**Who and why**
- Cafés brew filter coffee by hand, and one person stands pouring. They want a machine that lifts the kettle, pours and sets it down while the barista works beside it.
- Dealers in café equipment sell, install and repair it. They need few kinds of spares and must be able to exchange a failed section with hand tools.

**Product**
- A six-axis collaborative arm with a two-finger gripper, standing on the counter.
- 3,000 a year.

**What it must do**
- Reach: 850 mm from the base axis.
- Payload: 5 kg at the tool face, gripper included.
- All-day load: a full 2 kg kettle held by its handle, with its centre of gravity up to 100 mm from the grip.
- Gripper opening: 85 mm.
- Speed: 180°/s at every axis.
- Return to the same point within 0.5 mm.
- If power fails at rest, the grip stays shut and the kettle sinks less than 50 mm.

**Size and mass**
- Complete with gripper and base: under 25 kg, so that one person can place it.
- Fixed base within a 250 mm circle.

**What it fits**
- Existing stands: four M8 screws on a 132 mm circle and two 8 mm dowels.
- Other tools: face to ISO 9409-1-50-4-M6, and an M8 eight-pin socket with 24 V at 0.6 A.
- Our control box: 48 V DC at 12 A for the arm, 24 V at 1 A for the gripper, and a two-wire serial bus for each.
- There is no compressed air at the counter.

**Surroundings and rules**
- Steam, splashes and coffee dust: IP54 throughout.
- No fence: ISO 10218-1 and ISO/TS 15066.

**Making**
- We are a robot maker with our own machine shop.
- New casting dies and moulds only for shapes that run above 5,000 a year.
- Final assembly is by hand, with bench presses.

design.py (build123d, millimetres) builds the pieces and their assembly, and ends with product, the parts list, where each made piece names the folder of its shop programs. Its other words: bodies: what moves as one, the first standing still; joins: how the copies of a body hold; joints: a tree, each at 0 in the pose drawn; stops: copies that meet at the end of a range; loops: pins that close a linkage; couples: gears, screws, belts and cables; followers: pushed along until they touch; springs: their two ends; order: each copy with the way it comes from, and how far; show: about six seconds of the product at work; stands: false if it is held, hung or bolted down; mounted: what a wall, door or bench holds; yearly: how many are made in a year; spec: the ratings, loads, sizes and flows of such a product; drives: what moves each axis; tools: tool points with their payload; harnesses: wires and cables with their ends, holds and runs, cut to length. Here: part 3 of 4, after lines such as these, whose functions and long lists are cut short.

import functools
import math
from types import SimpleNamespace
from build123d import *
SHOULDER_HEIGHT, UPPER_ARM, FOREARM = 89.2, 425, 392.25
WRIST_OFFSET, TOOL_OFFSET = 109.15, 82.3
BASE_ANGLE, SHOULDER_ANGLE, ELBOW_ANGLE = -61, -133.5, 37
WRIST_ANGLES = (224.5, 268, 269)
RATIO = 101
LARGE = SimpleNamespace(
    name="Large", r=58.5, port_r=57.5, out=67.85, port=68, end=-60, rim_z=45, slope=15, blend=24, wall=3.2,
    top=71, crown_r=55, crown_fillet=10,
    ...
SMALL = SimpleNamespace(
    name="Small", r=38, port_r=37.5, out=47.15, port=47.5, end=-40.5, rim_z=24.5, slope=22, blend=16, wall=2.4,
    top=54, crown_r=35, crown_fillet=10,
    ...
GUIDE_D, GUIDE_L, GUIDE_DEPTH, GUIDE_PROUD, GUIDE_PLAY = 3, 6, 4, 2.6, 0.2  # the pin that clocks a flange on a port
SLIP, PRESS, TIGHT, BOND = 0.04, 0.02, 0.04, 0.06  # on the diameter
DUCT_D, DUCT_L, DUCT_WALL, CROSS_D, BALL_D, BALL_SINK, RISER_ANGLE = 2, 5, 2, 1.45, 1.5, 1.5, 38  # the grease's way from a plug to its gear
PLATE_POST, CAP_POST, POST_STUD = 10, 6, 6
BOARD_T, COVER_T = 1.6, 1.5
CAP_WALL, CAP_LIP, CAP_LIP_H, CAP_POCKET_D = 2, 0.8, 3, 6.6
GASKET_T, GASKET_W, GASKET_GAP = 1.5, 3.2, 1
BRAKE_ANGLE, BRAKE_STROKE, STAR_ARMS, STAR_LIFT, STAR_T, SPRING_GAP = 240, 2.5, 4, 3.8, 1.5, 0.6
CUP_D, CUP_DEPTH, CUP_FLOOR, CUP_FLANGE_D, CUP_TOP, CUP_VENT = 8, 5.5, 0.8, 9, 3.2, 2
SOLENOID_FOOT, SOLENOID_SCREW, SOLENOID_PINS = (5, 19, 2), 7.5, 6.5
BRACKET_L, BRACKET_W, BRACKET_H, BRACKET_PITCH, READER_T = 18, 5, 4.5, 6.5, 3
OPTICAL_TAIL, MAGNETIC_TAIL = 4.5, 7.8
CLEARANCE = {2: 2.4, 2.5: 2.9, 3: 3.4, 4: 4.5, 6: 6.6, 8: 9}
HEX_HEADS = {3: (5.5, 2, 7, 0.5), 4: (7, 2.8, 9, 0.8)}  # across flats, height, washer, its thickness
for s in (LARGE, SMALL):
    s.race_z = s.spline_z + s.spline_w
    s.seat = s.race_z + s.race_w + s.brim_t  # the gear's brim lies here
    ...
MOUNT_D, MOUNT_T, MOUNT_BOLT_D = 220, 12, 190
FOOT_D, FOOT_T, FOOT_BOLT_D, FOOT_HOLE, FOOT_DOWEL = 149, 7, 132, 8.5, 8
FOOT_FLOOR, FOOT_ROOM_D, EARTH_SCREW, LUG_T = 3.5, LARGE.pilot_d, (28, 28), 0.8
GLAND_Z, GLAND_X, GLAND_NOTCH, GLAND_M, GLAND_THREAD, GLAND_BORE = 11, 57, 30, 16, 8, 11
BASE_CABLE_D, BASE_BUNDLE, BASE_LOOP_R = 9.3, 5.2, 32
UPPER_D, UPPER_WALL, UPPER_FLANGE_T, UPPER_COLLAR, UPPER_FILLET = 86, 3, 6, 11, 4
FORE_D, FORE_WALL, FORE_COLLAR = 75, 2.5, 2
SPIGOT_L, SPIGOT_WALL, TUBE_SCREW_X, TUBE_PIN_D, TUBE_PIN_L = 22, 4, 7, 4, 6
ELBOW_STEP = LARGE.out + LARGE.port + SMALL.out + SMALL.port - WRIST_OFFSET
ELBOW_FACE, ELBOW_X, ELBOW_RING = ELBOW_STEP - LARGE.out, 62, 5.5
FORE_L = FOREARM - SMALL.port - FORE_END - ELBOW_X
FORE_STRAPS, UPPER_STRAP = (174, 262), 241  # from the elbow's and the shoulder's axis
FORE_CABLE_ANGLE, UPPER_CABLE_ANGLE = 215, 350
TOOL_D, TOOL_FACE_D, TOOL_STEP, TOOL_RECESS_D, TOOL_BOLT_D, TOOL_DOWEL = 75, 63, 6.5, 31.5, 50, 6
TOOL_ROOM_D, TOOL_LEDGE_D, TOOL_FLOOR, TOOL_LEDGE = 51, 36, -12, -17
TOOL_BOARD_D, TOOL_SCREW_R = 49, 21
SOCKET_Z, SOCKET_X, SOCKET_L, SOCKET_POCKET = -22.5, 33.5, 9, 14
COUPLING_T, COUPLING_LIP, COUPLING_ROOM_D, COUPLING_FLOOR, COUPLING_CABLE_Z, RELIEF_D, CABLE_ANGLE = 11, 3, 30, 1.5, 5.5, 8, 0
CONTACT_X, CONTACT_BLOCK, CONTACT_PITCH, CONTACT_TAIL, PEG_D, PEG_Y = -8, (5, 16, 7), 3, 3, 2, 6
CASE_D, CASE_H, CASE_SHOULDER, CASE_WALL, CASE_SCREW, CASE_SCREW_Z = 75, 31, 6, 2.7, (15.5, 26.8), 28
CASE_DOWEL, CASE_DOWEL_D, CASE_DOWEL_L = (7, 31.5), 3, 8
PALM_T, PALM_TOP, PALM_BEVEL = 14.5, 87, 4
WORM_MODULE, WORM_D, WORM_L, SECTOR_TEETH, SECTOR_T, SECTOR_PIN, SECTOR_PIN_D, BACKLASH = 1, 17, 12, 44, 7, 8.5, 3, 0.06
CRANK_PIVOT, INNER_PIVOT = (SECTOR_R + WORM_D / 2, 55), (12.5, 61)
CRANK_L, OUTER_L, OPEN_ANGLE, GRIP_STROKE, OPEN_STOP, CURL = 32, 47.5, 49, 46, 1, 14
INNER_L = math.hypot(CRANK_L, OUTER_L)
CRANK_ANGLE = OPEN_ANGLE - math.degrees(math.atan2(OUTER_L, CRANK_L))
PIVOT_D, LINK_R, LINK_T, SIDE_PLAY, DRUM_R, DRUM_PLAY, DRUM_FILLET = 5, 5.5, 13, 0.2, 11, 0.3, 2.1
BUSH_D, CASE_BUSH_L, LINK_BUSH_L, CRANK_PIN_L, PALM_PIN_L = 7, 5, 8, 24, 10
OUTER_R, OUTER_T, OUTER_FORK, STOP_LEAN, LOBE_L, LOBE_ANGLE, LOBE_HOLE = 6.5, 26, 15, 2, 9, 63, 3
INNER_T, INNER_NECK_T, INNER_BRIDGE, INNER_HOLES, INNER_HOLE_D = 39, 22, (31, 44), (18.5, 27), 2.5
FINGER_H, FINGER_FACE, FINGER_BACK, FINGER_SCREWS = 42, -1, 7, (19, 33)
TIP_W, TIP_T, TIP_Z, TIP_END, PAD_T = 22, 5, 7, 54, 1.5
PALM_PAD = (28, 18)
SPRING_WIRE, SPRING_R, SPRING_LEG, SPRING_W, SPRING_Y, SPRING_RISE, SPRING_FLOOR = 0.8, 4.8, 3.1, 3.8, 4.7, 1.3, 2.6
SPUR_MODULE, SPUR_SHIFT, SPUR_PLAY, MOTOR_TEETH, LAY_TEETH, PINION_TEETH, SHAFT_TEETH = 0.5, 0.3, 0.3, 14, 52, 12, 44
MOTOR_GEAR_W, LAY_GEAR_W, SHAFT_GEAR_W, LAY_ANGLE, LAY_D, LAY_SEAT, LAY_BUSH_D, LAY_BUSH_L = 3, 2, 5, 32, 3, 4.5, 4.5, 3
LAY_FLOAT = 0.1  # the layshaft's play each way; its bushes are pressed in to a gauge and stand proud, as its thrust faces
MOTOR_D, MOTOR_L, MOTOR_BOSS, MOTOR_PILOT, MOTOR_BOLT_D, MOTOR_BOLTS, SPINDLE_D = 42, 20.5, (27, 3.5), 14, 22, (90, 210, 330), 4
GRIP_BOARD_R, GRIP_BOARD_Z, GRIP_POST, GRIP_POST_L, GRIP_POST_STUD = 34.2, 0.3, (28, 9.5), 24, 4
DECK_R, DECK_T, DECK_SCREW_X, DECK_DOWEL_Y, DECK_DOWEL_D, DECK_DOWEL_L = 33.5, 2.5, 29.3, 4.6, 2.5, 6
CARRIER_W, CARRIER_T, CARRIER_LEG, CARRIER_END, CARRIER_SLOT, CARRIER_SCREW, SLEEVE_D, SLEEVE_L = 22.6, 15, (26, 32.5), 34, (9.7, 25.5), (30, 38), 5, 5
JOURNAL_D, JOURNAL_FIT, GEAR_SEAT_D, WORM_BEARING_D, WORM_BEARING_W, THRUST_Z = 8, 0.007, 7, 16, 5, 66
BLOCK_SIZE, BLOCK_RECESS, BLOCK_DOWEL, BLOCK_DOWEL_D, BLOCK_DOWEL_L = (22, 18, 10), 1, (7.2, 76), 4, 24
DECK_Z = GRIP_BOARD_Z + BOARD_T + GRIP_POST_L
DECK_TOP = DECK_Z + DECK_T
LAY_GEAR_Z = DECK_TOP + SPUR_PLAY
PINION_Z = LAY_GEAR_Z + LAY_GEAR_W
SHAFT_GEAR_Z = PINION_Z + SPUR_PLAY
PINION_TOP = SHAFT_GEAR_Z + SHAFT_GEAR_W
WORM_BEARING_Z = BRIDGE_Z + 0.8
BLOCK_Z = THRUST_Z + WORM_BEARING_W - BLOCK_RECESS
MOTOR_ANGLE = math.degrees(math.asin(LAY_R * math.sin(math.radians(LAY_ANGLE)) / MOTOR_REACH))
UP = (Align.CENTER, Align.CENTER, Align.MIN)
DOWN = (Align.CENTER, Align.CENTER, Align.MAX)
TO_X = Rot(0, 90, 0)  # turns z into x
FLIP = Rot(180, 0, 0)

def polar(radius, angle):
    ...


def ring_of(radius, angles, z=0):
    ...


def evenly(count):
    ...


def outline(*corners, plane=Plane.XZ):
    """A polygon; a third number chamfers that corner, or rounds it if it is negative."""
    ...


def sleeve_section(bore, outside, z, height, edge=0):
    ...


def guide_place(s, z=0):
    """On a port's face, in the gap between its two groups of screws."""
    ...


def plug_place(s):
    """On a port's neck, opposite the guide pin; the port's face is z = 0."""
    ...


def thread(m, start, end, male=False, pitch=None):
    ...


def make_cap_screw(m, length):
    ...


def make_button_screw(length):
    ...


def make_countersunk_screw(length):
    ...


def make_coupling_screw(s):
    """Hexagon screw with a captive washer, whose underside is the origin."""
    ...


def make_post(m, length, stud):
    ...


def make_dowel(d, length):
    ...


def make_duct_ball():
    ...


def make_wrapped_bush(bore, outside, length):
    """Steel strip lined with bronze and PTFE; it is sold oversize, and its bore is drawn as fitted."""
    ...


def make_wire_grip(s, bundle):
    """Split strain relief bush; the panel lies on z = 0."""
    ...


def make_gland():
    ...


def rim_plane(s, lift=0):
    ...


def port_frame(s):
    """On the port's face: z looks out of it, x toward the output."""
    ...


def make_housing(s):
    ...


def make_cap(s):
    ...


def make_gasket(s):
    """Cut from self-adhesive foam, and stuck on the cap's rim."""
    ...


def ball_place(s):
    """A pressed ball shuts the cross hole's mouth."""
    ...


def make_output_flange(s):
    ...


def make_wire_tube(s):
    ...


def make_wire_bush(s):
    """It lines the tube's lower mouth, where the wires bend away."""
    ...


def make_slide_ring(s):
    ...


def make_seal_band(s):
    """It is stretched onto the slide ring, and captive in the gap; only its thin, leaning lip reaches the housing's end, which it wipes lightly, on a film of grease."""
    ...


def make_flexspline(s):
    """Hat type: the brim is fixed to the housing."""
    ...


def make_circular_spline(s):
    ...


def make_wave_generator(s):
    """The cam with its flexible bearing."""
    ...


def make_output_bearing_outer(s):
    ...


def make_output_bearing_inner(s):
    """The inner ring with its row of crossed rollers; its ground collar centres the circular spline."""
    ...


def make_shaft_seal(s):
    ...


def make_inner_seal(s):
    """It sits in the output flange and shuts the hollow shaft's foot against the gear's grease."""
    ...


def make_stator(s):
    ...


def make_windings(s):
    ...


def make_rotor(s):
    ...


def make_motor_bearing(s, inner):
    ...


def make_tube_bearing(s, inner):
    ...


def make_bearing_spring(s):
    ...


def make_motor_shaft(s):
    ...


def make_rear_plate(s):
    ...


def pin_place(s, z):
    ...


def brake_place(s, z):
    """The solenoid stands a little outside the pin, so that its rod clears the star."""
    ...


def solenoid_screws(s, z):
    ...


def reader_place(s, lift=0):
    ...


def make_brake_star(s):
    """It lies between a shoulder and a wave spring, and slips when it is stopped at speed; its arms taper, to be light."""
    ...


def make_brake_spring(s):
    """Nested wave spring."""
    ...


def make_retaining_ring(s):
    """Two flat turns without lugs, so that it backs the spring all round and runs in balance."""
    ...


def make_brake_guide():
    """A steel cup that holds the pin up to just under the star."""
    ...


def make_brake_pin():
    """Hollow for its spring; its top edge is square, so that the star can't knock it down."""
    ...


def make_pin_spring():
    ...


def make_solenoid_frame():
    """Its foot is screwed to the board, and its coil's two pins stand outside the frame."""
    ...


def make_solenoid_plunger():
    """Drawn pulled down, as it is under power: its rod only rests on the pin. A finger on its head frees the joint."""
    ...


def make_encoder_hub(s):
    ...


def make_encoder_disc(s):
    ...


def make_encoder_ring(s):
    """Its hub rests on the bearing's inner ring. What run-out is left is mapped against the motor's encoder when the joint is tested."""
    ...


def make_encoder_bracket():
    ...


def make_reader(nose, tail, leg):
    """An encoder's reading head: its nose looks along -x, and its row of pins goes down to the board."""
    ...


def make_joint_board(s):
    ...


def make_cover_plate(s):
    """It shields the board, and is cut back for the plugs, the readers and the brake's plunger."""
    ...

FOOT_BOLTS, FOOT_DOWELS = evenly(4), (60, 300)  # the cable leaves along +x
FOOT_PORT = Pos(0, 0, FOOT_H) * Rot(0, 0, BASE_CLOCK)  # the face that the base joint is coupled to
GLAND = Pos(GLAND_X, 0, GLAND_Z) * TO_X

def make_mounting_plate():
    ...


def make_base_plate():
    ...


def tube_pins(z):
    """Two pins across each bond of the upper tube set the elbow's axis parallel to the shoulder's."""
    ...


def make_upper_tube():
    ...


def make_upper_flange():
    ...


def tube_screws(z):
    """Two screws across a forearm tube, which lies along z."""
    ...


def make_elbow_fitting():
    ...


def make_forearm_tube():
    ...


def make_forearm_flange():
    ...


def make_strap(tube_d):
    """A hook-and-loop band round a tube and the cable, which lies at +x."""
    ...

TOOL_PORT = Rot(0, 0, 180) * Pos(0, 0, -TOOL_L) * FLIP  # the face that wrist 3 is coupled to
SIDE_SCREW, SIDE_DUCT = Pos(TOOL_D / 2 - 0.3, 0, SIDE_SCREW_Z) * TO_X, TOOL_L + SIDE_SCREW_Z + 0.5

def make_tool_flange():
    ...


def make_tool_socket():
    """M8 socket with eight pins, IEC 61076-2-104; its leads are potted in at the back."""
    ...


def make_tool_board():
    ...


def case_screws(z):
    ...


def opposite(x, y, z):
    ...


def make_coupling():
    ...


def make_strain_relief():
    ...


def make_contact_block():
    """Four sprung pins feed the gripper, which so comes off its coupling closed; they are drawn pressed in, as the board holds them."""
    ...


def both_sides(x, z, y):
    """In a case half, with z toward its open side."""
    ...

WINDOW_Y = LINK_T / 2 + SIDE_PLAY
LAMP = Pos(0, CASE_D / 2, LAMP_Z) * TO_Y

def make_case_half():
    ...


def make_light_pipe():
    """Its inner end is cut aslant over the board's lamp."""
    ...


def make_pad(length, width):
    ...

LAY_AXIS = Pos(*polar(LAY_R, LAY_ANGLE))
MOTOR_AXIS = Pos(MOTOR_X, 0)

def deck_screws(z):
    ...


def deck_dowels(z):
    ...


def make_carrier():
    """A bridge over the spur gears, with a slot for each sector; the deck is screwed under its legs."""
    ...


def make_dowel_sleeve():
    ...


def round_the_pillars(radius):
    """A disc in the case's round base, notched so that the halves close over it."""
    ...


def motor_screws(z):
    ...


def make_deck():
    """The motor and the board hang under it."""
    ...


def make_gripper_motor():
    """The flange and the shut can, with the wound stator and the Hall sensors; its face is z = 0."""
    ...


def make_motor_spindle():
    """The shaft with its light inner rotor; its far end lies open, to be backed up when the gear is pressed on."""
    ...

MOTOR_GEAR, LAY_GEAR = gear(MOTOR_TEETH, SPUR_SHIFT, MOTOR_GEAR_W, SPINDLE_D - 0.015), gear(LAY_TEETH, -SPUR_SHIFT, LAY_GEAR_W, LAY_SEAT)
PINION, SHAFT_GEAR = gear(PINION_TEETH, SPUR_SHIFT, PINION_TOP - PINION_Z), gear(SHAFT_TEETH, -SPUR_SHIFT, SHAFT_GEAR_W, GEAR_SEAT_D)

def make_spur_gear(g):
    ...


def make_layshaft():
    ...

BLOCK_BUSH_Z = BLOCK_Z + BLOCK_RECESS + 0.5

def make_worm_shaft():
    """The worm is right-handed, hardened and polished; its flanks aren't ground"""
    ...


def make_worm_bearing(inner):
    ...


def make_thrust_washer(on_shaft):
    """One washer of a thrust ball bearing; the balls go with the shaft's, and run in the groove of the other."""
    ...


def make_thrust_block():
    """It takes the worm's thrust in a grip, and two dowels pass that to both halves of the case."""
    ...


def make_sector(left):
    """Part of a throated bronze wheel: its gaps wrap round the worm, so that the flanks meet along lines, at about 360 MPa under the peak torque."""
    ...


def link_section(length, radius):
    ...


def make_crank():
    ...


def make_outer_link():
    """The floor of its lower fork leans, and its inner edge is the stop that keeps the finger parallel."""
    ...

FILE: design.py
def inner_link_plan():
    """Seen edge on: a wide fork straddles the palm, and a narrow one takes the finger."""
    (near, far), start, end = INNER_BRIDGE, -LINK_R, INNER_L + LINK_R
    half = [(near, PALM_T + SIDE_PLAY, -3), (start, PALM_T + SIDE_PLAY), (start, INNER_T / 2), (near + 2, INNER_T / 2, -5), (far - 1, INNER_NECK_T / 2, -5),
            (end, INNER_NECK_T / 2), (end, LINK_T / 2 + SIDE_PLAY), (far, LINK_T / 2 + SIDE_PLAY, -2.6)]
    return outline(*half, *[(x, -z, *rest) for x, z, *rest in reversed(half)])


def make_inner_link():
    with BuildPart() as link:
        extrude(link_section(INNER_L, LINK_R), INNER_T / 2, both=True)
        extrude(inner_link_plan(), LINK_R, both=True, mode=Mode.INTERSECT)
        with Locations((0, 0), (INNER_L, 0)):
            Hole((PIVOT_D - PRESS) / 2)
        with Locations(*[(x, 0) for x in INNER_HOLES]):
            Hole(INNER_HOLE_D / 2)
        with Locations(Pos(INNER_BRIDGE[1], SPRING_LEG, SPRING_Y - SPRING_RISE) * TO_X):  # takes the spring's leg
            Cylinder(0.6, 5, align=DOWN, mode=Mode.SUBTRACT)
    return link.part


FINGER_HEEL = (CRANK_PIVOT[0] - INNER_PIVOT[0], CRANK_PIVOT[1] - INNER_PIVOT[1])


def finger_section():
    """About its pivot on the inner link; y is along the gripper."""
    reach, slope = math.hypot(*FINGER_HEEL), math.degrees(math.atan2(FINGER_HEEL[1], FINGER_HEEL[0]))
    with BuildSketch() as sketch:
        add(Rot(0, 0, slope) * link_section(reach, LINK_R))
        add(outline((FINGER_FACE, 0), (FINGER_HEEL[0], FINGER_HEEL[1]), (FINGER_HEEL[0] + 3, FINGER_HEEL[1] + 4.4), (FINGER_BACK, 11, -4), (FINGER_BACK, FINGER_H, 2), (FINGER_FACE, FINGER_H), plane=Plane.XY))
        fillet(sketch.vertices().sort_by_distance((FINGER_FACE, LINK_R, 0))[0], 1.6)
    return sketch.sketch


def make_finger():
    with BuildPart() as finger:
        extrude(finger_section(), LINK_T / 2, both=True)
        with BuildSketch(Plane.XY.offset(LINK_T / 2)):  # room for the spring
            Circle(LINK_R + 1)
            with Locations((7, -SPRING_LEG)):
                SlotCenterToCenter(6, 2)
        extrude(amount=SPRING_FLOOR - LINK_T / 2, mode=Mode.SUBTRACT)
        with Locations((0, 0), FINGER_HEEL):
            Hole(BUSH_D / 2)
        with Locations(*[Pos(FINGER_BACK, z, 0) * TO_X for z in FINGER_SCREWS]):
            CounterBoreHole(CLEARANCE[3] / 2, 3, 2)
    return finger.part


def make_finger_spring():
    """Torsion spring: one leg lies in the finger, the other in the inner link."""
    root = math.sqrt(SPRING_R**2 - SPRING_LEG**2)
    with BuildPart() as spring:
        revolve(sleeve_section(2 * SPRING_R - SPRING_WIRE, 2 * SPRING_R + SPRING_WIRE, -SPRING_W / 2, SPRING_W), Axis.Z)  # the four coils as one ring
        with Locations(Pos(root, -SPRING_LEG, SPRING_RISE) * TO_X):
            Cylinder(SPRING_WIRE / 2, 9.5 - root, align=UP)
        with Locations(Rot(0, 0, OPEN_ANGLE) * Pos(-root, SPRING_LEG, -SPRING_RISE) * TO_X):
            Cylinder(SPRING_WIRE / 2, INNER_L - INNER_BRIDGE[1] + 4 - root, align=DOWN)
    return spring.part


def make_fingertip():
    """The pad's face is z = 0; its end is thickened over the finger."""
    with BuildPart() as tip:
        with BuildSketch():
            with Locations(((TIP_Z + TIP_END) / 2, 0)):
                RectangleRounded(TIP_END - TIP_Z, TIP_W, 3)
        extrude(amount=2 * TIP_T)
        with Locations((FINGER_H + 0.5, 0, TIP_T)):
            Box(TIP_END, 2 * TIP_W, TIP_T, align=(Align.MAX, Align.CENTER, Align.MIN), mode=Mode.SUBTRACT)
        with Locations(*[(z, 0) for z in FINGER_SCREWS]):
            Hole(1.5)
    return tip.part


def make_gripper_board():
    """It is the gripper's floor: all its parts stand on top, and the coupling's pins press on pads underneath."""
    with BuildPart() as board:
        with BuildSketch():
            add(round_the_pillars(GRIP_BOARD_R))
            with Locations(*opposite(CASE_DOWEL[0] + 3, CASE_DOWEL[1] + 2, 0)):
                RectangleRounded(14, 11, 1.5, mode=Mode.SUBTRACT)
            with Locations(*opposite(*GRIP_POST, 0)):
                Circle(1.35, mode=Mode.SUBTRACT)
        extrude(amount=BOARD_T)
    return board.part


# ================================================================ where everything stands
TWISTED_PORT = Pos(0, 0, -SMALL.out - SMALL.port)
FOOT = Pos(0, 0, MOUNT_T) * Rot(0, 0, 90)
BASE = Pos(0, 0, MOUNT_T + SHOULDER_HEIGHT) * Rot(0, 0, BASE_ANGLE)
SHOULDER = BASE * port_frame(LARGE) * Pos(0, 0, LARGE.out) * Rot(0, 0, SHOULDER_ANGLE)
ELBOW = SHOULDER * Pos(UPPER_ARM, 0, 0) * Rot(0, 0, 180)
FORE = ELBOW * Pos(0, 0, -ELBOW_STEP) * Rot(0, 0, ELBOW_ANGLE)
WRIST_1 = FORE * Pos(FOREARM, 0, 0) * Rot(0, 180, 0)
WRIST_2 = WRIST_1 * TWISTED_PORT * Rot(0, 0, WRIST_ANGLES[0]) * Rot(0, -90, 0)
WRIST_3 = WRIST_2 * TWISTED_PORT * Rot(0, 0, WRIST_ANGLES[1]) * Rot(0, -90, 0)
HAND = WRIST_3 * Pos(0, 0, -TOOL_OFFSET) * Rot(0, 0, WRIST_ANGLES[2]) * FLIP
TOOL = HAND * Rot(0, 0, 90)
GRIP = HAND * Pos(0, 0, COUPLING_T)
FORE_TUBE = FORE * Pos(ELBOW_X, 0, 0) * TO_X
FORE_FLANGE = WRIST_1 * port_frame(SMALL) * Pos(0, 0, SMALL.out)
UPPER_FLANGES = [SHOULDER * port_frame(LARGE), ELBOW * port_frame(LARGE)]
FORE_STRAP_PLACES = [FORE * Pos(x, 0, 0) * TO_X * Rot(0, 0, FORE_CABLE_ANGLE) for x in FORE_STRAPS]
UPPER_STRAP_PLACE = SHOULDER * Pos(UPPER_STRAP, 0, 0) * TO_X * Rot(0, 0, UPPER_CABLE_ANGLE)
TOOL_BOARD = TOOL * Pos(0, 0, TOOL_LEDGE) * FLIP
RELIEF = HAND * Rot(0, 0, CABLE_ANGLE) * Pos(CASE_D / 2, 0, COUPLING_CABLE_Z) * TO_X


def module(index, name, size, housing, output, housing_body, output_body):
    return SimpleNamespace(index=index, name=name, size=size, housing=housing, output=output, housing_body=housing_body, output_body=output_body)

MODULES = [
    module(0, "base", LARGE, BASE, FOOT * FOOT_PORT * Pos(0, 0, LARGE.out), "link 1", "foot"),
    module(1, "shoulder", LARGE, SHOULDER, BASE * port_frame(LARGE) * Pos(0, 0, LARGE.out), "upper arm", "link 1"),
    module(2, "elbow", LARGE, ELBOW, FORE * Pos(0, 0, ELBOW_STEP), "upper arm", "forearm"),
    module(3, "wrist 1", SMALL, WRIST_1, WRIST_2 * port_frame(SMALL) * Pos(0, 0, SMALL.out), "forearm", "link 4"),
    module(4, "wrist 2", SMALL, WRIST_2, WRIST_3 * port_frame(SMALL) * Pos(0, 0, SMALL.out), "link 4", "link 5"),
    module(5, "wrist 3", SMALL, WRIST_3, TOOL * TOOL_PORT * Pos(0, 0, SMALL.out), "link 5", "hand")]


def here(s):
    return [Location()]


def at(height):
    return lambda s: [Pos(0, 0, height(s))]


def on_posts(height):
    return lambda s: ring_of(s.post_r, s.post_angles, height(s))


def coupling_screws(s):
    return ring_of(s.bolt_d / 2, s.port_angles, s.flange_t - s.out)


def bearing_places(s):
    return [Pos(0, 0, s.neck_z), Pos(0, 0, s.plate_z)]


def guide_pin_place(s, face=0):
    return guide_place(s, face + GUIDE_PROUD - GUIDE_L)


def centre_grip_place(m):
    return m.housing * Pos(0, 0, m.size.cover_z)


# What a joint module is made of: each piece with what carries it and where its copies stand.
SIZED = {
    "housing": ("housing", here), "cap": ("housing", here),
    "gasket": ("housing", lambda s: [rim_plane(s, GASKET_GAP - GASKET_T).location]),
    "flexspline": ("housing", here), "output bearing outer ring": ("housing", here), "shaft seal": ("housing", at(lambda s: s.seal_z)),
    "gear screw": ("housing", lambda s: [place * FLIP for place in ring_of(s.bolt_d / 2, evenly(s.gear_bolts), s.race_z + 1)]),
    "stator": ("housing", here), "windings": ("housing", here), "motor bearing outer ring": ("housing", bearing_places),
    "bearing spring": ("housing", at(lambda s: s.plate_z + s.bearing_w)), "rear plate": ("housing", here),
    "joint board": ("housing", at(lambda s: s.board_z)), "wire grip": ("housing", lambda s: [Pos(*s.grip, s.board_z)]),
    "board post": ("housing", on_posts(lambda s: s.board_top)), "cover plate": ("housing", at(lambda s: s.cover_z)),
    "motor shaft": ("rotor", here), "rotor": ("rotor", here), "wave generator": ("rotor", here), "motor bearing inner ring": ("rotor", bearing_places),
    "brake star": ("star", at(lambda s: s.star_z)), "brake spring": ("rotor", at(lambda s: s.star_z + STAR_T)), "retaining ring": ("rotor", at(lambda s: s.clip_z)),
    "encoder hub": ("rotor", here), "encoder disc": ("rotor", here), "tube bearing outer ring": ("rotor", at(lambda s: s.tube_bearing_z)),
    "circular spline": ("output", here), "output bearing inner ring": ("output", here), "output flange": ("output", here), "inner seal": ("output", lambda s: [Pos(0, 0, s.spline_z) * FLIP]),
    "spline screw": ("output", lambda s: [place * FLIP for place in ring_of(s.spline_bolt_d / 2, evenly(s.gear_bolts), s.spline_z - 4)]),
    "wire tube": ("output", here), "wire bush": ("output", at(lambda s: s.recess_z)), "tube bearing inner ring": ("output", at(lambda s: s.tube_bearing_z)), "encoder ring": ("output", here),
    "coupling screw": ("output", coupling_screws), "slide ring": ("output", here), "seal band": ("output", here)}
SHARED = {
    "Plate post": ("housing", on_posts(lambda s: s.plate_top)), "Cap post": ("housing", on_posts(lambda s: s.cover_z + COVER_T)), "Cap screw": ("housing", on_posts(lambda s: s.cap_z + CAP_WALL)),
    "Grease plug": ("housing", lambda s: [port_frame(s) * plug_place(s)]), "Duct ball": ("output", lambda s: [ball_place(s)]), "Guide pin": ("housing", lambda s: [port_frame(s) * guide_pin_place(s)]),
    "Solenoid frame": ("housing", lambda s: [brake_place(s, s.board_top)]), "Solenoid screw": ("housing", lambda s: [place * FLIP for place in solenoid_screws(s, s.board_z)]),
    "Solenoid plunger": ("brake", lambda s: [brake_place(s, s.board_top)]), "Brake pin": ("pin", lambda s: [pin_place(s, s.plate_top)]),
    "Brake guide": ("housing", lambda s: [pin_place(s, s.plate_top)]), "Brake pin spring": ("housing", lambda s: [pin_place(s, s.plate_top + CUP_FLOOR - CUP_DEPTH)]),
    "Encoder bracket": ("housing", lambda s: [reader_place(s)]), "Bracket screw": ("housing", lambda s: [reader_place(s, -BOARD_T) * FLIP]),
    "Optical reader": ("housing", lambda s: [reader_place(s, BRACKET_H)]), "Magnetic reader": ("housing", lambda s: [reader_place(s, BRACKET_H + READER_T)]),
    "Reader screw": ("housing", lambda s: [reader_place(s, BRACKET_H + 2 * READER_T) * Pos(0, side * BRACKET_PITCH, 0) for side in (1, -1)])}


def in_modules(part, piece, size=None):
    """The copies of a piece in the modules of one size, or in all."""
    carrier, places = (SIZED | SHARED)[part]
    return [(m.output if carrier == "output" else m.housing) * place * piece for m in MODULES if size in (None, m.size) for place in places(m.size)]


# The two fingers are alike, half a turn apart. In a finger's frame z is along the pivots, and a positive turn closes it.
FINGERS = [GRIP * Rot(0, 0, turn) * Rot(90, 0, 0) for turn in (0, 180)]
CRANK = Pos(*CRANK_PIVOT) * Rot(0, 0, CRANK_ANGLE)
OUTER = CRANK * Pos(CRANK_L, 0) * Rot(0, 0, 90)
INNER = Pos(*INNER_PIVOT) * Rot(0, 0, OPEN_ANGLE)
KNUCKLE = INNER * Pos(INNER_L, 0) * Rot(0, 0, -OPEN_ANGLE)
TIP = KNUCKLE * Pos(FINGER_FACE - TIP_T, 0) * TO_X * Rot(0, 0, 90)
MOTOR, LAYSHAFT = GRIP * MOTOR_AXIS * Pos(0, 0, DECK_Z), GRIP * LAY_AXIS
CONTACTS = HAND * Pos(CONTACT_X, 0, COUPLING_FLOOR)
PADS = HAND * Pos(0, 0, COUPLING_T + INNER_PIVOT[1] + INNER_L + (TIP_Z + TIP_END) / 2)  # between the pads, with the fingers shut
CASES = [GRIP * Rot(0, 0, turn) for turn in (0, 180)]


def in_fingers(piece, *places):
    return [finger * place * piece for finger in FINGERS for place in places]


def centred(place, length):
    return place * Pos(0, 0, -length / 2)


if __name__ == "__main__":
    m4_screw, m8_screw, foot_dowel, tube_screw, m6_screw = make_cap_screw(4, 12), make_cap_screw(8, 16), make_dowel(FOOT_DOWEL, 16), make_countersunk_screw(6), make_cap_screw(6, 10)
    upper_flange, fore_strap, small_screw, board_screw = make_upper_flange(), make_strap(FORE_D), make_coupling_screw(SMALL), make_cap_screw(2.5, 5)
    guide_pin, tube_pin, large_grip, small_grip = make_dowel(GUIDE_D, GUIDE_L), make_dowel(TUBE_PIN_D, TUBE_PIN_L), make_wire_grip(LARGE, LARGE.bundle), make_wire_grip(SMALL, SMALL.bundle)
    case_half, case_screw, carrier_screw, deck_screw = make_case_half(), make_cap_screw(4, 35), make_cap_screw(3, 12), make_cap_screw(3, 8)
    case_dowel, deck_dowel, block_dowel = make_dowel(CASE_DOWEL_D, CASE_DOWEL_L), make_dowel(DECK_DOWEL_D, DECK_DOWEL_L), make_dowel(BLOCK_DOWEL_D, BLOCK_DOWEL_L)
    case_bush, lay_bush = make_wrapped_bush(PIVOT_D, BUSH_D, CASE_BUSH_L), make_wrapped_bush(LAY_D, LAY_BUSH_D, LAY_BUSH_L)
    grip_post, light_pipe, dowel_sleeve, grease_plug = make_post(2.5, GRIP_POST_L, GRIP_POST_STUD), make_light_pipe(), make_dowel_sleeve(), make_button_screw(4)
    assembly = Compound(children=[
        FOOT * Pos(0, 0, -MOUNT_T) * make_mounting_plate(),  # Mounting plate-1
        FOOT * make_base_plate(),  # Base plate-1
        *[FOOT * place * m8_screw for place in ring_of(FOOT_BOLT_D / 2, FOOT_BOLTS, FOOT_T)],  # Foot screw
        *[FOOT * place * foot_dowel for place in ring_of(FOOT_BOLT_D / 2, FOOT_DOWELS, -11)],  # Foot dowel
        FOOT * GLAND * make_gland(),  # Cable gland-1
        FOOT * Pos(*EARTH_SCREW, FOOT_FLOOR + LUG_T) * make_button_screw(4),  # Earth screw-1
        *in_modules("housing", make_housing(LARGE), LARGE),  # Large housing
        *in_modules("cap", make_cap(LARGE), LARGE),  # Large cap
        *in_modules("gasket", make_gasket(LARGE), LARGE),  # Large gasket
        *in_modules("flexspline", make_flexspline(LARGE), LARGE),  # Large flexspline
        *in_modules("output bearing outer ring", make_output_bearing_outer(LARGE), LARGE),  # Large output bearing outer ring
        *in_modules("shaft seal", make_shaft_seal(LARGE), LARGE),  # Large shaft seal
        *in_modules("gear screw", make_cap_screw(LARGE.m, LARGE.gear_screw), LARGE),  # Large gear screw
        *in_modules("stator", make_stator(LARGE), LARGE),  # Large stator
        *in_modules("windings", make_windings(LARGE), LARGE),  # Large windings
        *in_modules("motor bearing outer ring", make_motor_bearing(LARGE, inner=False), LARGE),  # Large motor bearing outer ring
        *in_modules("bearing spring", make_bearing_spring(LARGE), LARGE),  # Large bearing spring
        *in_modules("rear plate", make_rear_plate(LARGE), LARGE),  # Large rear plate
        *in_modules("joint board", make_joint_board(LARGE), LARGE),  # Large joint board
        *in_modules("wire grip", large_grip, LARGE),  # Large wire grip
        *in_modules("board post", make_post(3, LARGE.board_post, POST_STUD), LARGE),  # Large board post
        *in_modules("cover plate", make_cover_plate(LARGE), LARGE),  # Large cover plate
        *in_modules("motor shaft", make_motor_shaft(LARGE), LARGE),  # Large motor shaft
        *in_modules("rotor", make_rotor(LARGE), LARGE),  # Large rotor
        *in_modules("wave generator", make_wave_generator(LARGE), LARGE),  # Large wave generator
        *in_modules("motor bearing inner ring", make_motor_bearing(LARGE, inner=True), LARGE),  # Large motor bearing inner ring
        *in_modules("brake star", make_brake_star(LARGE), LARGE),  # Large brake star
        *in_modules("brake spring", make_brake_spring(LARGE), LARGE),  # Large brake spring
        *in_modules("retaining ring", make_retaining_ring(LARGE), LARGE),  # Large retaining ring
        *in_modules("encoder hub", make_encoder_hub(LARGE), LARGE),  # Large encoder hub
        *in_modules("encoder disc", make_encoder_disc(LARGE), LARGE),  # Large encoder disc
        *in_modules("tube bearing outer ring", make_tube_bearing(LARGE, inner=False), LARGE),  # Large tube bearing outer ring
        *in_modules("tube bearing inner ring", make_tube_bearing(LARGE, inner=True), LARGE),  # Large tube bearing inner ring
        *in_modules("circular spline", make_circular_spline(LARGE), LARGE),  # Large circular spline
        *in_modules("output bearing inner ring", make_output_bearing_inner(LARGE), LARGE),  # Large output bearing inner ring
        *in_modules("output flange", make_output_flange(LARGE), LARGE),  # Large output flange
        *in_modules("inner seal", make_inner_seal(LARGE), LARGE),  # Large inner seal
        *in_modules("spline screw", make_cap_screw(LARGE.m, LARGE.spline_screw), LARGE),  # Large spline screw
        *in_modules("wire tube", make_wire_tube(LARGE), LARGE),  # Large wire tube
        *in_modules("wire bush", make_wire_bush(LARGE), LARGE),  # Large wire bush
        *in_modules("encoder ring", make_encoder_ring(LARGE), LARGE),  # Large encoder ring
        *in_modules("coupling screw", make_coupling_screw(LARGE), LARGE),  # Large coupling screw
        *in_modules("slide ring", make_slide_ring(LARGE), LARGE),  # Large slide ring
        *in_modules("seal band", make_seal_band(LARGE), LARGE),  # Large seal band
        *in_modules("housing", make_housing(SMALL), SMALL),  # Small housing
        *in_modules("cap", make_cap(SMALL), SMALL),  # Small cap
        *in_modules("gasket", make_gasket(SMALL), SMALL),  # Small gasket
        *in_modules("flexspline", make_flexspline(SMALL), SMALL),  # Small flexspline
        *in_modules("output bearing outer ring", make_output_bearing_outer(SMALL), SMALL),  # Small output bearing outer ring
        *in_modules("shaft seal", make_shaft_seal(SMALL), SMALL),  # Small shaft seal
        *in_modules("gear screw", make_cap_screw(SMALL.m, SMALL.gear_screw), SMALL),  # Small gear screw
        *in_modules("stator", make_stator(SMALL), SMALL),  # Small stator
        *in_modules("windings", make_windings(SMALL), SMALL),  # Small windings
        *in_modules("motor bearing outer ring", make_motor_bearing(SMALL, inner=False), SMALL),  # Small motor bearing outer ring
        *in_modules("bearing spring", make_bearing_spring(SMALL), SMALL),  # Small bearing spring
        *in_modules("rear plate", make_rear_plate(SMALL), SMALL),  # Small rear plate
        *in_modules("joint board", make_joint_board(SMALL), SMALL),  # Small joint board
        *in_modules("wire grip", small_grip, SMALL),  # Small wire grip
        *in_modules("board post", make_post(3, SMALL.board_post, POST_STUD), SMALL),  # Small board post
        *in_modules("cover plate", make_cover_plate(SMALL), SMALL),  # Small cover plate
        *in_modules("motor shaft", make_motor_shaft(SMALL), SMALL),  # Small motor shaft
        *in_modules("rotor", make_rotor(SMALL), SMALL),  # Small rotor
        *in_modules("wave generator", make_wave_generator(SMALL), SMALL),  # Small wave generator
        *in_modules("motor bearing inner ring", make_motor_bearing(SMALL, inner=True), SMALL),  # Small motor bearing inner ring
        *in_modules("brake star", make_brake_star(SMALL), SMALL),  # Small brake star
        *in_modules("brake spring", make_brake_spring(SMALL), SMALL),  # Small brake spring
        *in_modules("retaining ring", make_retaining_ring(SMALL), SMALL),  # Small retaining ring
        *in_modules("encoder hub", make_encoder_hub(SMALL), SMALL),  # Small encoder hub
        *in_modules("encoder disc", make_encoder_disc(SMALL), SMALL),  # Small encoder disc
        *in_modules("tube bearing outer ring", make_tube_bearing(SMALL, inner=False), SMALL),  # Small tube bearing outer ring
        *in_modules("tube bearing inner ring", make_tube_bearing(SMALL, inner=True), SMALL),  # Small tube bearing inner ring
        *in_modules("circular spline", make_circular_spline(SMALL), SMALL),  # Small circular spline
        *in_modules("output bearing inner ring", make_output_bearing_inner(SMALL), SMALL),  # Small output bearing inner ring
        *in_modules("output flange", make_output_flange(SMALL), SMALL),  # Small output flange
        *in_modules("inner seal", make_inner_seal(SMALL), SMALL),  # Small inner seal
        *in_modules("spline screw", make_cap_screw(SMALL.m, SMALL.spline_screw), SMALL),  # Small spline screw
        *in_modules("wire tube", make_wire_tube(SMALL), SMALL),  # Small wire tube
        *in_modules("wire bush", make_wire_bush(SMALL), SMALL),  # Small wire bush
        *in_modules("encoder ring", make_encoder_ring(SMALL), SMALL),  # Small encoder ring
        *in_modules("coupling screw", make_coupling_screw(SMALL), SMALL),  # Small coupling screw
        *in_modules("slide ring", make_slide_ring(SMALL), SMALL),  # Small slide ring
        *in_modules("seal band", make_seal_band(SMALL), SMALL),  # Small seal band
        *in_modules("Plate post", make_post(3, PLATE_POST, PLATE_POST)),  # Plate post
        *in_modules("Cap post", make_post(3, CAP_POST, POST_STUD)),  # Cap post
        *in_modules("Cap screw", make_cap_screw(3, 6)),  # Cap screw
        *in_modules("Grease plug", grease_plug),  # Grease plug
        FOOT * FOOT_PORT * plug_place(LARGE) * grease_plug,  # Grease plug-7
        FORE * Pos(0, 0, ELBOW_FACE) * plug_place(LARGE) * grease_plug,  # Grease plug-8
        *in_modules("Duct ball", make_duct_ball()),  # Duct ball
        *in_modules("Solenoid frame", make_solenoid_frame()),  # Solenoid frame
        *in_modules("Solenoid screw", make_cap_screw(2, 4)),  # Solenoid screw
        *in_modules("Solenoid plunger", make_solenoid_plunger()),  # Solenoid plunger
        *in_modules("Brake pin", make_brake_pin()),  # Brake pin
        *in_modules("Brake guide", make_brake_guide()),  # Brake guide
        *in_modules("Brake pin spring", make_pin_spring()),  # Brake pin spring
        *in_modules("Encoder bracket", make_encoder_bracket()),  # Encoder bracket
        *in_modules("Bracket screw", make_cap_screw(2.5, 5)),  # Bracket screw
        *in_modules("Optical reader", make_reader(8, OPTICAL_TAIL, BRACKET_H)),  # Optical reader
        *in_modules("Magnetic reader", make_reader(8.4, MAGNETIC_TAIL, BRACKET_H + READER_T)),  # Magnetic reader
        *in_modules("Reader screw", make_cap_screw(2.5, 10)),  # Reader screw
        *in_modules("Guide pin", guide_pin),  # Guide pin
        FOOT * FOOT_PORT * guide_pin_place(LARGE) * guide_pin,  # Guide pin-7
        FORE * guide_pin_place(LARGE, ELBOW_FACE) * guide_pin,  # Guide pin-8
        TOOL * TOOL_PORT * guide_pin_place(SMALL) * guide_pin,  # Guide pin-9
        centre_grip_place(MODULES[0]) * make_wire_grip(LARGE, BASE_BUNDLE),  # Base wire grip-1
        centre_grip_place(MODULES[1]) * large_grip,  # Large wire grip-4
        centre_grip_place(MODULES[2]) * make_wire_grip(LARGE, SMALL.bundle),  # Elbow wire grip-1
        *[centre_grip_place(m) * small_grip for m in MODULES[3:]],  # Small wire grip
        UPPER_FLANGES[0] * Pos(0, 0, UPPER_COLLAR) * make_upper_tube(),  # Upper tube-1
        *[place * upper_flange for place in UPPER_FLANGES],  # Upper flange
        *[flange * place * m4_screw for flange in UPPER_FLANGES for place in ring_of(LARGE.bolt_d / 2, LARGE.port_angles, UPPER_FLANGE_T - 2)],  # Upper flange screw
        *[flange * place * Pos(0, 0, -TUBE_PIN_L) * tube_pin for flange in UPPER_FLANGES for place in tube_pins(UPPER_COLLAR + SPIGOT_L / 2)],  # Tube pin
        FORE * make_elbow_fitting(),  # Elbow fitting-1
        FORE_TUBE * make_forearm_tube(),  # Forearm tube-1
        FORE_FLANGE * make_forearm_flange(),  # Forearm flange-1
        *[FORE_TUBE * place * tube_screw for z in (TUBE_SCREW_X, FORE_L - TUBE_SCREW_X) for place in tube_screws(z)],  # Tube screw
        *[FORE_FLANGE * place * small_screw for place in coupling_screws(SMALL)],  # Small coupling screw
        FORE_FLANGE * make_slide_ring(SMALL),  # Small slide ring-4
        FORE_FLANGE * make_seal_band(SMALL),  # Small seal band-4
        *[place * fore_strap for place in FORE_STRAP_PLACES],  # Forearm strap
        UPPER_STRAP_PLACE * make_strap(UPPER_D),  # Upper arm strap-1
        TOOL * make_tool_flange(),  # Tool flange-1
        TOOL_BOARD * make_tool_board(),  # Tool board-1
        *[TOOL_BOARD * place * board_screw for place in ring_of(TOOL_SCREW_R, (90, 270), BOARD_T)],  # Board screw
        TOOL * Pos(SOCKET_X, 0, SOCKET_Z) * TO_X * make_tool_socket(),  # Tool socket-1
        TOOL * SIDE_SCREW * board_screw,  # Side screw-1
        TOOL * Pos(TOOL_BOLT_D / 2, 0, -5) * make_dowel(TOOL_DOWEL, 14),  # Tool dowel-1
        HAND * make_coupling(),  # Gripper coupling-1
        *[HAND * place * m6_screw for place in ring_of(TOOL_BOLT_D / 2, evenly(4), 4)],  # Tool screw
        RELIEF * make_strain_relief(),  # Strain relief-1
        CONTACTS * make_contact_block(),  # Contact block-1
        *[GRIP * centred(place, CASE_DOWEL_L) * case_dowel for place in opposite(*CASE_DOWEL, 0)],  # Case dowel
        *[GRIP * place * FLIP * grip_post for place in opposite(*GRIP_POST, DECK_Z)],  # Gripper post
        GRIP * Pos(0, 0, GRIP_BOARD_Z) * make_gripper_board(),  # Gripper board-1
        *[GRIP * place * FLIP * board_screw for place in opposite(*GRIP_POST, GRIP_BOARD_Z)],  # Board screw
        *[place * case_half for place in CASES],  # Case half
        *[case * LAMP * light_pipe for case in CASES],  # Light pipe
        *[case * place * case_bush for case in CASES for place in (*both_sides(*CRANK_PIVOT, WINDOW_Y + CASE_BUSH_L), *both_sides(*INNER_PIVOT, PALM_T))],  # Case bush
        *[GRIP * place * case_screw for place in case_screws(CASE_SCREW_Z)],  # Case screw
        GRIP * Pos(0, 0, PALM_TOP - 0.15) * make_pad(*PALM_PAD),  # Palm pad-1
        GRIP * make_carrier(),  # Carrier-1
        *[case * centred(place, SLEEVE_L) * dowel_sleeve for case in CASES for place in both_sides(*CARRIER_SCREW, CARRIER_T / 2)],  # Dowel sleeve
        *[case * place * FLIP * carrier_screw for case in CASES for place in both_sides(*CARRIER_SCREW, PALM_T - 2)],  # Carrier screw
        GRIP * Pos(0, 0, DECK_Z) * make_deck(),  # Deck-1
        *[GRIP * place * FLIP * deck_screw for place in deck_screws(DECK_Z)],  # Deck screw
        *[GRIP * place * deck_dowel for place in deck_dowels(DECK_Z)],  # Deck dowel
        MOTOR * make_gripper_motor(),  # Gripper motor-1
        MOTOR * make_motor_spindle(),  # Motor spindle-1
        *[GRIP * place * tube_screw for place in motor_screws(DECK_TOP)],  # Motor screw
        MOTOR * Location((0, 0, PINION_Z - DECK_Z), (0, 0, MOTOR_ANGLE)) * FLIP * make_spur_gear(MOTOR_GEAR),  # Motor gear-1
        LAYSHAFT * Location((0, 0, LAY_GEAR_Z), (0, 0, MOTOR_ANGLE + 180 + 180 / LAY_TEETH)) * make_spur_gear(LAY_GEAR),  # Lay gear-1
        LAYSHAFT * Location((0, 0, PINION_Z), (0, 0, LAY_ANGLE + 180)) * make_layshaft(),  # Layshaft-1
        *[LAYSHAFT * Pos(0, 0, z) * lay_bush for z in (LAY_GEAR_Z - LAY_FLOAT - LAY_BUSH_L, PINION_TOP + LAY_FLOAT)],  # Lay bush
        GRIP * Location((0, 0, SHAFT_GEAR_Z), (0, 0, LAY_ANGLE + 180 / SHAFT_TEETH)) * make_spur_gear(SHAFT_GEAR),  # Shaft gear-1
        GRIP * make_worm_shaft(),  # Worm shaft-1
        GRIP * Pos(0, 0, WORM_BEARING_Z) * make_worm_bearing(inner=False),  # Worm bearing outer ring-1
        GRIP * Pos(0, 0, WORM_BEARING_Z) * make_worm_bearing(inner=True),  # Worm bearing inner ring-1
        GRIP * Pos(0, 0, THRUST_Z) * make_thrust_washer(on_shaft=True),  # Thrust bearing shaft washer-1
        GRIP * Pos(0, 0, THRUST_Z) * make_thrust_washer(on_shaft=False),  # Thrust bearing housing washer-1
        GRIP * Pos(0, 0, BLOCK_Z) * make_thrust_block(),  # Thrust block-1
        GRIP * Pos(0, 0, BLOCK_BUSH_Z) * case_bush,  # Case bush-9
        *[GRIP * centred(place, BLOCK_DOWEL_L) * block_dowel for place in both_sides(*BLOCK_DOWEL, 0)],  # Block dowel
        FINGERS[0] * centred(Pos(*CRANK_PIVOT), SECTOR_T) * make_sector(left=False),  # Right sector-1
        FINGERS[1] * centred(Pos(*CRANK_PIVOT), SECTOR_T) * make_sector(left=True),  # Left sector-1
        *in_fingers(make_crank(), CRANK),  # Crank
        *in_fingers(make_dowel(PIVOT_D, CRANK_PIN_L), centred(CRANK, CRANK_PIN_L)),  # Crank pin
        *in_fingers(make_dowel(SECTOR_PIN_D, 12), centred(CRANK * Pos(SECTOR_PIN, 0), 12)),  # Sector pin
        *in_fingers(make_outer_link(), OUTER),  # Outer link
        *in_fingers(make_dowel(PIVOT_D, OUTER_T), centred(OUTER, OUTER_T), centred(OUTER * Pos(OUTER_L, 0), OUTER_T)),  # Outer link pin
        *in_fingers(make_inner_link(), INNER),  # Inner link
        *in_fingers(make_dowel(PIVOT_D, PALM_PIN_L), INNER * Pos(0, 0, INNER_T / 2 - PALM_PIN_L), INNER * Pos(0, 0, -INNER_T / 2)),  # Palm pin
        *in_fingers(make_dowel(PIVOT_D, INNER_NECK_T), centred(KNUCKLE, INNER_NECK_T)),  # Knuckle pin
        *in_fingers(make_finger(), KNUCKLE),  # Finger
        *in_fingers(make_wrapped_bush(PIVOT_D, BUSH_D, LINK_BUSH_L), centred(OUTER, LINK_BUSH_L), centred(KNUCKLE * Pos(*FINGER_HEEL), LINK_BUSH_L), KNUCKLE * Pos(0, 0, SPRING_FLOOR - LINK_BUSH_L)),  # Link bush
        *in_fingers(make_finger_spring(), KNUCKLE * Pos(0, 0, SPRING_Y)),  # Finger spring
        *in_fingers(make_fingertip(), TIP),  # Fingertip
        *in_fingers(make_pad(TIP_END - TIP_Z, TIP_W), TIP * Pos((TIP_Z + TIP_END) / 2, 0, -PAD_T)),  # Finger pad

        *in_fingers(make_cap_screw(3, 10), *[KNUCKLE * Pos(FINGER_BACK - 2, z, 0) * TO_X for z in FINGER_SCREWS]),  # Fingertip screw
    ])


# ================================================================ the product
GREY, BLUE, BRIGHT, BLACK, STAINLESS = "#8d8782 paint", "#a6c6e2 plastic", "aluminium", "black", "stainless steel"
GEAR_STEEL = "case-hardening steel 16MnCr5"


def point(frame, x=0, y=0, z=0):
    return [round(v, 3) for v in (frame * Pos(x, y, z)).position]


def way(frame, x=0, y=0, z=0):
    return [round(v, 6) for v in ((frame * Pos(x, y, z)).position - frame.position).normalized()]


def numbered(name, *numbers):
    return [f"{name}-{n}" for n in numbers]


def run_of(name, first, count):
    return numbered(name, *range(first, first + count))


def parts(m, *names):
    """The copies of these pieces in module m."""
    found = []
    for name in names:
        places = (SIZED | SHARED)[name][1]
        before = sum(len(places(other.size)) for other in MODULES[:m.index] if name in SHARED or other.size is m.size)
        found += run_of(name if name in SHARED else f"{m.size.name} {name}", before + 1, len(places(m.size)))
    return found


def part(m, name):
    return parts(m, name)[0]


def carried_by(m, carrier):
    return parts(m, *[name for name, (by, _) in (SIZED | SHARED).items() if by == carrier])


def made(name, material, finish, **more):
    return {name: {"folder": name.lower().replace(" ", "_"), "material": material, "finish": finish, **more}}


def bought(name, what, material=None, finish=None, grams=None, **more):
    details = {word: value for word, value in (("material", material), ("finish", finish), ("grams", grams)) if value}
    return {name: {"bought": what, **details, **more}}


def post(name, m, length, stud, grams):
    threads = [thread(m, (0, 0, 0), (0, 0, -stud), male=True), thread(m, (0, 0, length), (0, 0, length - min(length - 0.8, 6)))]
    return bought(name, f"male-female hexagon standoff M{m} x {length} + {stud}, steel", "steel", "zinc steel", grams, threads=threads)


def hard_pin(name, d, length):
    return bought(name, f"hardened dowel pin {d} m6 x {length}, steel, ISO 8734", "hardened steel", "ground steel", round(0.0061 * d * d * length, 1))


def bush(name, bore, outside, length):
    return bought(name, f"wrapped composite bush {bore} x {outside} x {length}", "steel lined with bronze and PTFE", "zinc steel", round(0.0055 * (outside**2 - bore**2) * length, 1))


def wire_grip(name, s, bundle):
    return bought(name, f"split strain relief grommet for a hole of {s.grip_hole} and a bundle of {bundle}", "rubber NBR", "black rubber", 0.3)


def module_pieces(s, size, rated, motor, bearing, tube_bearing, clutch, grams):
    n, gear = s.name, f"strain wave reducer, hollow hat component set {size}, {RATIO} to 1, {rated} N m"
    race = f"bolted crossed roller bearing {s.pitch_d + 3:g} x {s.gear_d} x {s.race_w:g}"
    motor = f"frameless torque motor {s.stator_d} x {s.stack}, bore {s.rotor_bore}, 48 V, {motor}"
    taps = [thread(s.m, (x, y, s.race_z), (x, y, s.race_z + s.thread_depth)) for x, y in (polar(s.spline_bolt_d / 2, a) for a in evenly(s.gear_bolts))]
    tip = HEX_HEADS[s.m][3] - s.coupling_screw
    # the large coupling must hold more than its brake, which slips near 270 N m
    grade, steel, coat = ("10.9, zinc flake coated", "alloy steel", "zinc steel") if s is LARGE else ("A2", "stainless steel 304", STAINLESS)
    return (made(f"{n} housing", "aluminium A380", GREY) | made(f"{n} cap", "PC-ABS", BLUE) | made(f"{n} gasket", "foam", "black rubber")
            | made(f"{n} output flange", "aluminium 7075-T6", BRIGHT) | made(f"{n} wire tube", "aluminium 6061-T6", BRIGHT)
            | made(f"{n} slide ring", "PTFE", "grey plastic", flexible=True) | made(f"{n} seal band", "rubber NBR", "black rubber")
            | made(f"{n} motor shaft", "alloy steel 42CrMo4", "steel") | made(f"{n} rear plate", "aluminium 6061-T6", BRIGHT)
            | made(f"{n} brake star", "steel C45", "blackened steel") | made(f"{n} encoder hub", "alloy steel 42CrMo4", "steel")
            | made(f"{n} joint board", "FR4", "green") | made(f"{n} cover plate", "aluminium 5052-H32", BRIGHT)
            | bought(f"{n} flexspline", gear, "alloy steel", "bright steel", grams[0]) | bought(f"{n} circular spline", gear, "ductile iron", "grey steel", grams[1])
            | bought(f"{n} wave generator", gear, "bearing steel", "bright steel", grams[2])
            | bought(f"{n} output bearing outer ring", race, "bearing steel", "ground steel", grams[3]) | bought(f"{n} output bearing inner ring", race, "bearing steel", "ground steel", grams[4], threads=taps)
            | bought(f"{n} stator", motor, "laminated silicon steel", "steel", grams[5]) | bought(f"{n} windings", motor, "copper, potted", "copper", grams[6])
            | bought(f"{n} rotor", motor, "steel ring with neodymium magnets", "nickel", grams[7])
            | bought(f"{n} motor bearing outer ring", bearing, "bearing steel", "steel", grams[8]) | bought(f"{n} motor bearing inner ring", bearing, "bearing steel", "steel", grams[9])
            | bought(f"{n} shaft seal", f"rotary shaft seal {s.track_d} x {s.bearing_d} x {s.seal_w}, type A, nbr", "rubber NBR", "black rubber", grams[10])
            | bought(f"{n} inner seal", f"rotary shaft seal {s.foot_d} x {s.foot_seal_d} x {s.foot_seal_w}, springless, nbr", "rubber NBR", "black rubber", round(grams[10] / 3, 1))
            | bought(f"{n} tube bearing outer ring", tube_bearing, "bearing steel", "steel", grams[12]) | bought(f"{n} tube bearing inner ring", tube_bearing, "bearing steel", "steel", grams[13])
            | bought(f"{n} retaining ring", f"spiral retaining ring for a shaft of {s.journal_d}, two turns, heavy duty", "spring steel", "blackened steel", grams[14], flexible=True)
            | wire_grip(f"{n} wire grip", s, s.bundle)
            | bought(f"{n} bearing spring", f"wave washer for a bearing of {s.bearing_d}, free height 2", "spring steel", "blackened steel", 1, flexible=True)
            | bought(f"{n} brake spring", f"nested wave spring {s.journal_d} x {s.hub_d}, {s.clutch_turns} turns of {s.clutch_t}, {clutch} at {s.clutch_gap}", "spring steel", "blackened steel", 3.7 if s is LARGE else 0.6, flexible=True)
            | bought(f"{n} encoder disc", f"reflective encoder disc {2 * s.disc_r:g} x {s.disc_bore}, 1000 lines", "glass", "chrome", 1.5)
            | bought(f"{n} encoder ring", f"magnetic encoder ring {s.hub_d}, absolute 18 bit", "stainless steel with a magnetised rim", "dark grey steel", grams[11])
            | bought(f"{n} wire bush", f"push-in bush for a bore of {s.tube_bore:g}", "PA6", "black plastic", 0.5)
            | bought(f"{n} gear screw", f"ISO4762 M{s.m}x{s.gear_screw}") | bought(f"{n} spline screw", f"ISO4762 M{s.m}x{s.spline_screw}")
            | bought(f"{n} coupling screw", f"hexagon screw M{s.m}x{s.coupling_screw} with captive washer, {grade}", steel, coat, 0.6 * s.m - 1, threads=[thread(s.m, (0, 0, 0), (0, 0, tip), male=True)])
            | post(f"{n} board post", 3, s.board_post, POST_STUD, 0.2 * s.board_post))


SOLENOID = "push solenoid 12 V, 6 W to pull in and 1.5 W to hold, frame 16 x 11 x 10 with a tapped foot, stroke 2.5"
GRIPPER_MOTOR = "flat brushless motor 42 with an inner rotor of 14 g cm2, 24 V, 50 W, 83 mN m at 2.3 A, 6700 rpm, with Hall sensors and leads"
THRUST_BEARING = "thrust ball bearing F8-16M, 8 x 16 x 5"
PIECES = (
    made("Mounting plate", "aluminium 6061-T6", BRIGHT) | made("Base plate", "aluminium 6061-T6", BRIGHT)
    | bought("Foot screw", "ISO4762 M8x16") | bought("Foot dowel", "ISO2338 8x16") | bought("Cable gland", f"GLAND M{GLAND_M}", finish="light grey plastic") | bought("Earth screw", "ISO7380 M3x4", finish=STAINLESS)
    | module_pieces(LARGE, 25, 67, "2.2 N m, 3100 rpm", "ball bearing 6806-2Z, 30 x 42 x 7", "ball bearing 6703-2Z, 17 x 23 x 4", "free height 3.3, 450 N",
                    (150, 175, 150, 390, 405, 400, 130, 380, 13, 12, 6, 20, 2.4, 1.6, 2.7))
    | module_pieces(SMALL, 14, 7.8, "0.42 N m, 3800 rpm", "BEARING 6803", "ball bearing 6700-2Z, 10 x 15 x 4", "free height 1.55, 90 N", (50, 40, 35, 125, 106, 105, 32, 80, 4, 4, 2, 9, 1.2, 0.7, 0.9))
    | wire_grip("Base wire grip", LARGE, BASE_BUNDLE) | wire_grip("Elbow wire grip", LARGE, SMALL.bundle) | bought("Duct ball", f"BALL {BALL_D}")
    | bought("Guide pin", f"ISO2338 {GUIDE_D}x{GUIDE_L}") | bought("Tube pin", f"ISO2338 {TUBE_PIN_D}x{TUBE_PIN_L}")
    | post("Plate post", 3, PLATE_POST, PLATE_POST, 2.3) | post("Cap post", 3, CAP_POST, POST_STUD, 1.3) | bought("Cap screw", "ISO4762 M3x6", finish=STAINLESS) | bought("Grease plug", "ISO7380 M3x4", finish=STAINLESS)
    | bought("Solenoid frame", SOLENOID, "zinc steel", "zinc steel", 9, threads=[thread(2, (0, y, 0), (0, y, SOLENOID_FOOT[2])) for y in (SOLENOID_SCREW, -SOLENOID_SCREW)])
    | bought("Solenoid plunger", SOLENOID, "nickel-plated steel", "steel", 3) | bought("Solenoid screw", "ISO4762 M2x4")
    | made("Brake pin", "alloy steel 42CrMo4", "steel") | made("Brake guide", "alloy steel 42CrMo4", "steel") | made("Brake pin spring", "spring steel", "steel")
    | made("Encoder bracket", "aluminium 6061-T6", BRIGHT) | bought("Bracket screw", "ISO4762 M2.5x5") | bought("Reader screw", "ISO4762 M2.5x10")
    | bought("Optical reader", "optical encoder reader, 3.3 V, A B and index", "PBT-GF30", "#4a3b36 plastic", 1.5)
    | bought("Magnetic reader", "magnetic encoder reader, 3.3 V, SPI", "PBT-GF30", "black plastic", 1.5)
    | made("Upper tube", "aluminium 6063-T6", BRIGHT) | made("Upper flange", "aluminium 6061-T6", BRIGHT) | bought("Upper flange screw", "ISO4762 M4x12", finish=STAINLESS)
    | made("Elbow fitting", "aluminium A356", GREY) | made("Forearm tube", "aluminium 6063-T6", BRIGHT) | made("Forearm flange", "aluminium 7075-T6", BRIGHT)
    | bought("Tube screw", "ISO10642 M3x6", finish=STAINLESS)
    | bought("Forearm strap", "hook-and-loop cable strap 20 x 300", "fabric", "black fabric", 4) | bought("Upper arm strap", "hook-and-loop cable strap 20 x 350", "fabric", "black fabric", 5)
    | made("Tool flange", "aluminium 6061-T6", BRIGHT) | made("Tool board", "FR4", "green") | bought("Board screw", "ISO4762 M2.5x5")
    | bought("Tool socket", "M8 panel connector, 8 pins, with leads", "nickel-plated brass", "nickel", 5, threads=[thread(8, (0, 0, 0), (0, 0, -SOCKET_L), male=True, pitch=1)])
    | bought("Side screw", "ISO4762 M2.5x5", finish=STAINLESS)
    | bought("Tool dowel", "ISO2338 6x14") | made("Gripper coupling", "aluminium 6061-T6", BLACK) | bought("Tool screw", "ISO4762 M6x10")
    | bought("Strain relief", "strain relief bush for a cable of 5", "rubber NBR", "black rubber", 0.5)
    | bought("Contact block", "spring contact block, 4 pins at a pitch of 3, 2 A, 1 N each at 1 mm of stroke, with solder cups", "PBT-GF30", "black plastic", 1)
    | bought("Case dowel", f"ISO2338 {CASE_DOWEL_D}x{CASE_DOWEL_L}") | post("Gripper post", 2.5, GRIP_POST_L, GRIP_POST_STUD, 3.3) | made("Gripper board", "FR4", "green")
    | made("Case half", "aluminium A380", "black paint") | bought("Case screw", "ISO4762 M4x35") | made("Palm pad", "rubber NBR", "black rubber")
    | bought("Light pipe", "press-in light pipe 3 x 8, with a prism", "PC", "clear", 0.1) | bush("Case bush", PIVOT_D, BUSH_D, CASE_BUSH_L)
    | made("Carrier", "aluminium 7075-T6", BRIGHT) | bought("Carrier screw", "ISO4762 M3x12") | bought("Dowel sleeve", "hollow dowel 5 x 3.3 x 5, ground", "steel", "ground steel", 0.4)
    | made("Deck", "aluminium 5052-H32", BRIGHT) | bought("Deck screw", "ISO4762 M3x8") | bought("Deck dowel", f"ISO2338 {DECK_DOWEL_D}x{DECK_DOWEL_L}") | bought("Motor screw", "ISO10642 M3x6")
    | bought("Gripper motor", GRIPPER_MOTOR, "steel and copper", "steel", 105, threads=[thread(3, (x, y, 0), (x, y, -4.5)) for x, y in (polar(MOTOR_BOLT_D / 2, a) for a in MOTOR_BOLTS)])
    | bought("Motor spindle", GRIPPER_MOTOR, "steel with neodymium magnets", "bright steel", 25) | bush("Lay bush", LAY_D, LAY_BUSH_D, LAY_BUSH_L)
    | made("Motor gear", GEAR_STEEL, "steel") | made("Lay gear", GEAR_STEEL, "steel") | made("Layshaft", GEAR_STEEL, "steel") | made("Shaft gear", GEAR_STEEL, "steel")
    | made("Worm shaft", GEAR_STEEL, "steel") | made("Right sector", "phosphor bronze", "bronze") | made("Left sector", "phosphor bronze", "bronze")
    | bought("Worm bearing outer ring", "BEARING 688") | bought("Worm bearing inner ring", "BEARING 688")
    | bought("Thrust bearing shaft washer", THRUST_BEARING, "bearing steel", "steel", 2.3) | bought("Thrust bearing housing washer", THRUST_BEARING, "bearing steel", "steel", 1.6)
    | made("Thrust block", "aluminium 7075-T6", BRIGHT) | hard_pin("Block dowel", BLOCK_DOWEL_D, BLOCK_DOWEL_L)
    | made("Crank", "aluminium 7075-T6", BRIGHT) | hard_pin("Crank pin", PIVOT_D, CRANK_PIN_L) | hard_pin("Sector pin", SECTOR_PIN_D, 12)
    | made("Outer link", "aluminium 6061-T6", BLACK) | hard_pin("Outer link pin", PIVOT_D, OUTER_T) | bush("Link bush", PIVOT_D, BUSH_D, LINK_BUSH_L)
    | made("Inner link", "aluminium 6061-T6", BLACK) | hard_pin("Palm pin", PIVOT_D, PALM_PIN_L) | hard_pin("Knuckle pin", PIVOT_D, INNER_NECK_T)
    | made("Finger", "aluminium 6061-T6", BLACK) | bought("Finger spring", "torsion spring 0.8 x 10.4, 4 coils, 90 degrees of preload", "spring steel", "steel", 0.6, flexible=True)
    | made("Fingertip", "aluminium 6061-T6", BLACK) | made("Finger pad", "rubber NBR", "black rubber") | bought("Fingertip screw", "ISO4762 M3x10"))

SIDES = ("right", "left")
FORE_SCREWS = run_of("Small coupling screw", 3 * len(SMALL.port_angles) + 1, len(SMALL.port_angles))
CENTRE_GRIPS = ["Base wire grip-1", "Large wire grip-4", "Elbow wire grip-1", *run_of("Small wire grip", 4, 3)]
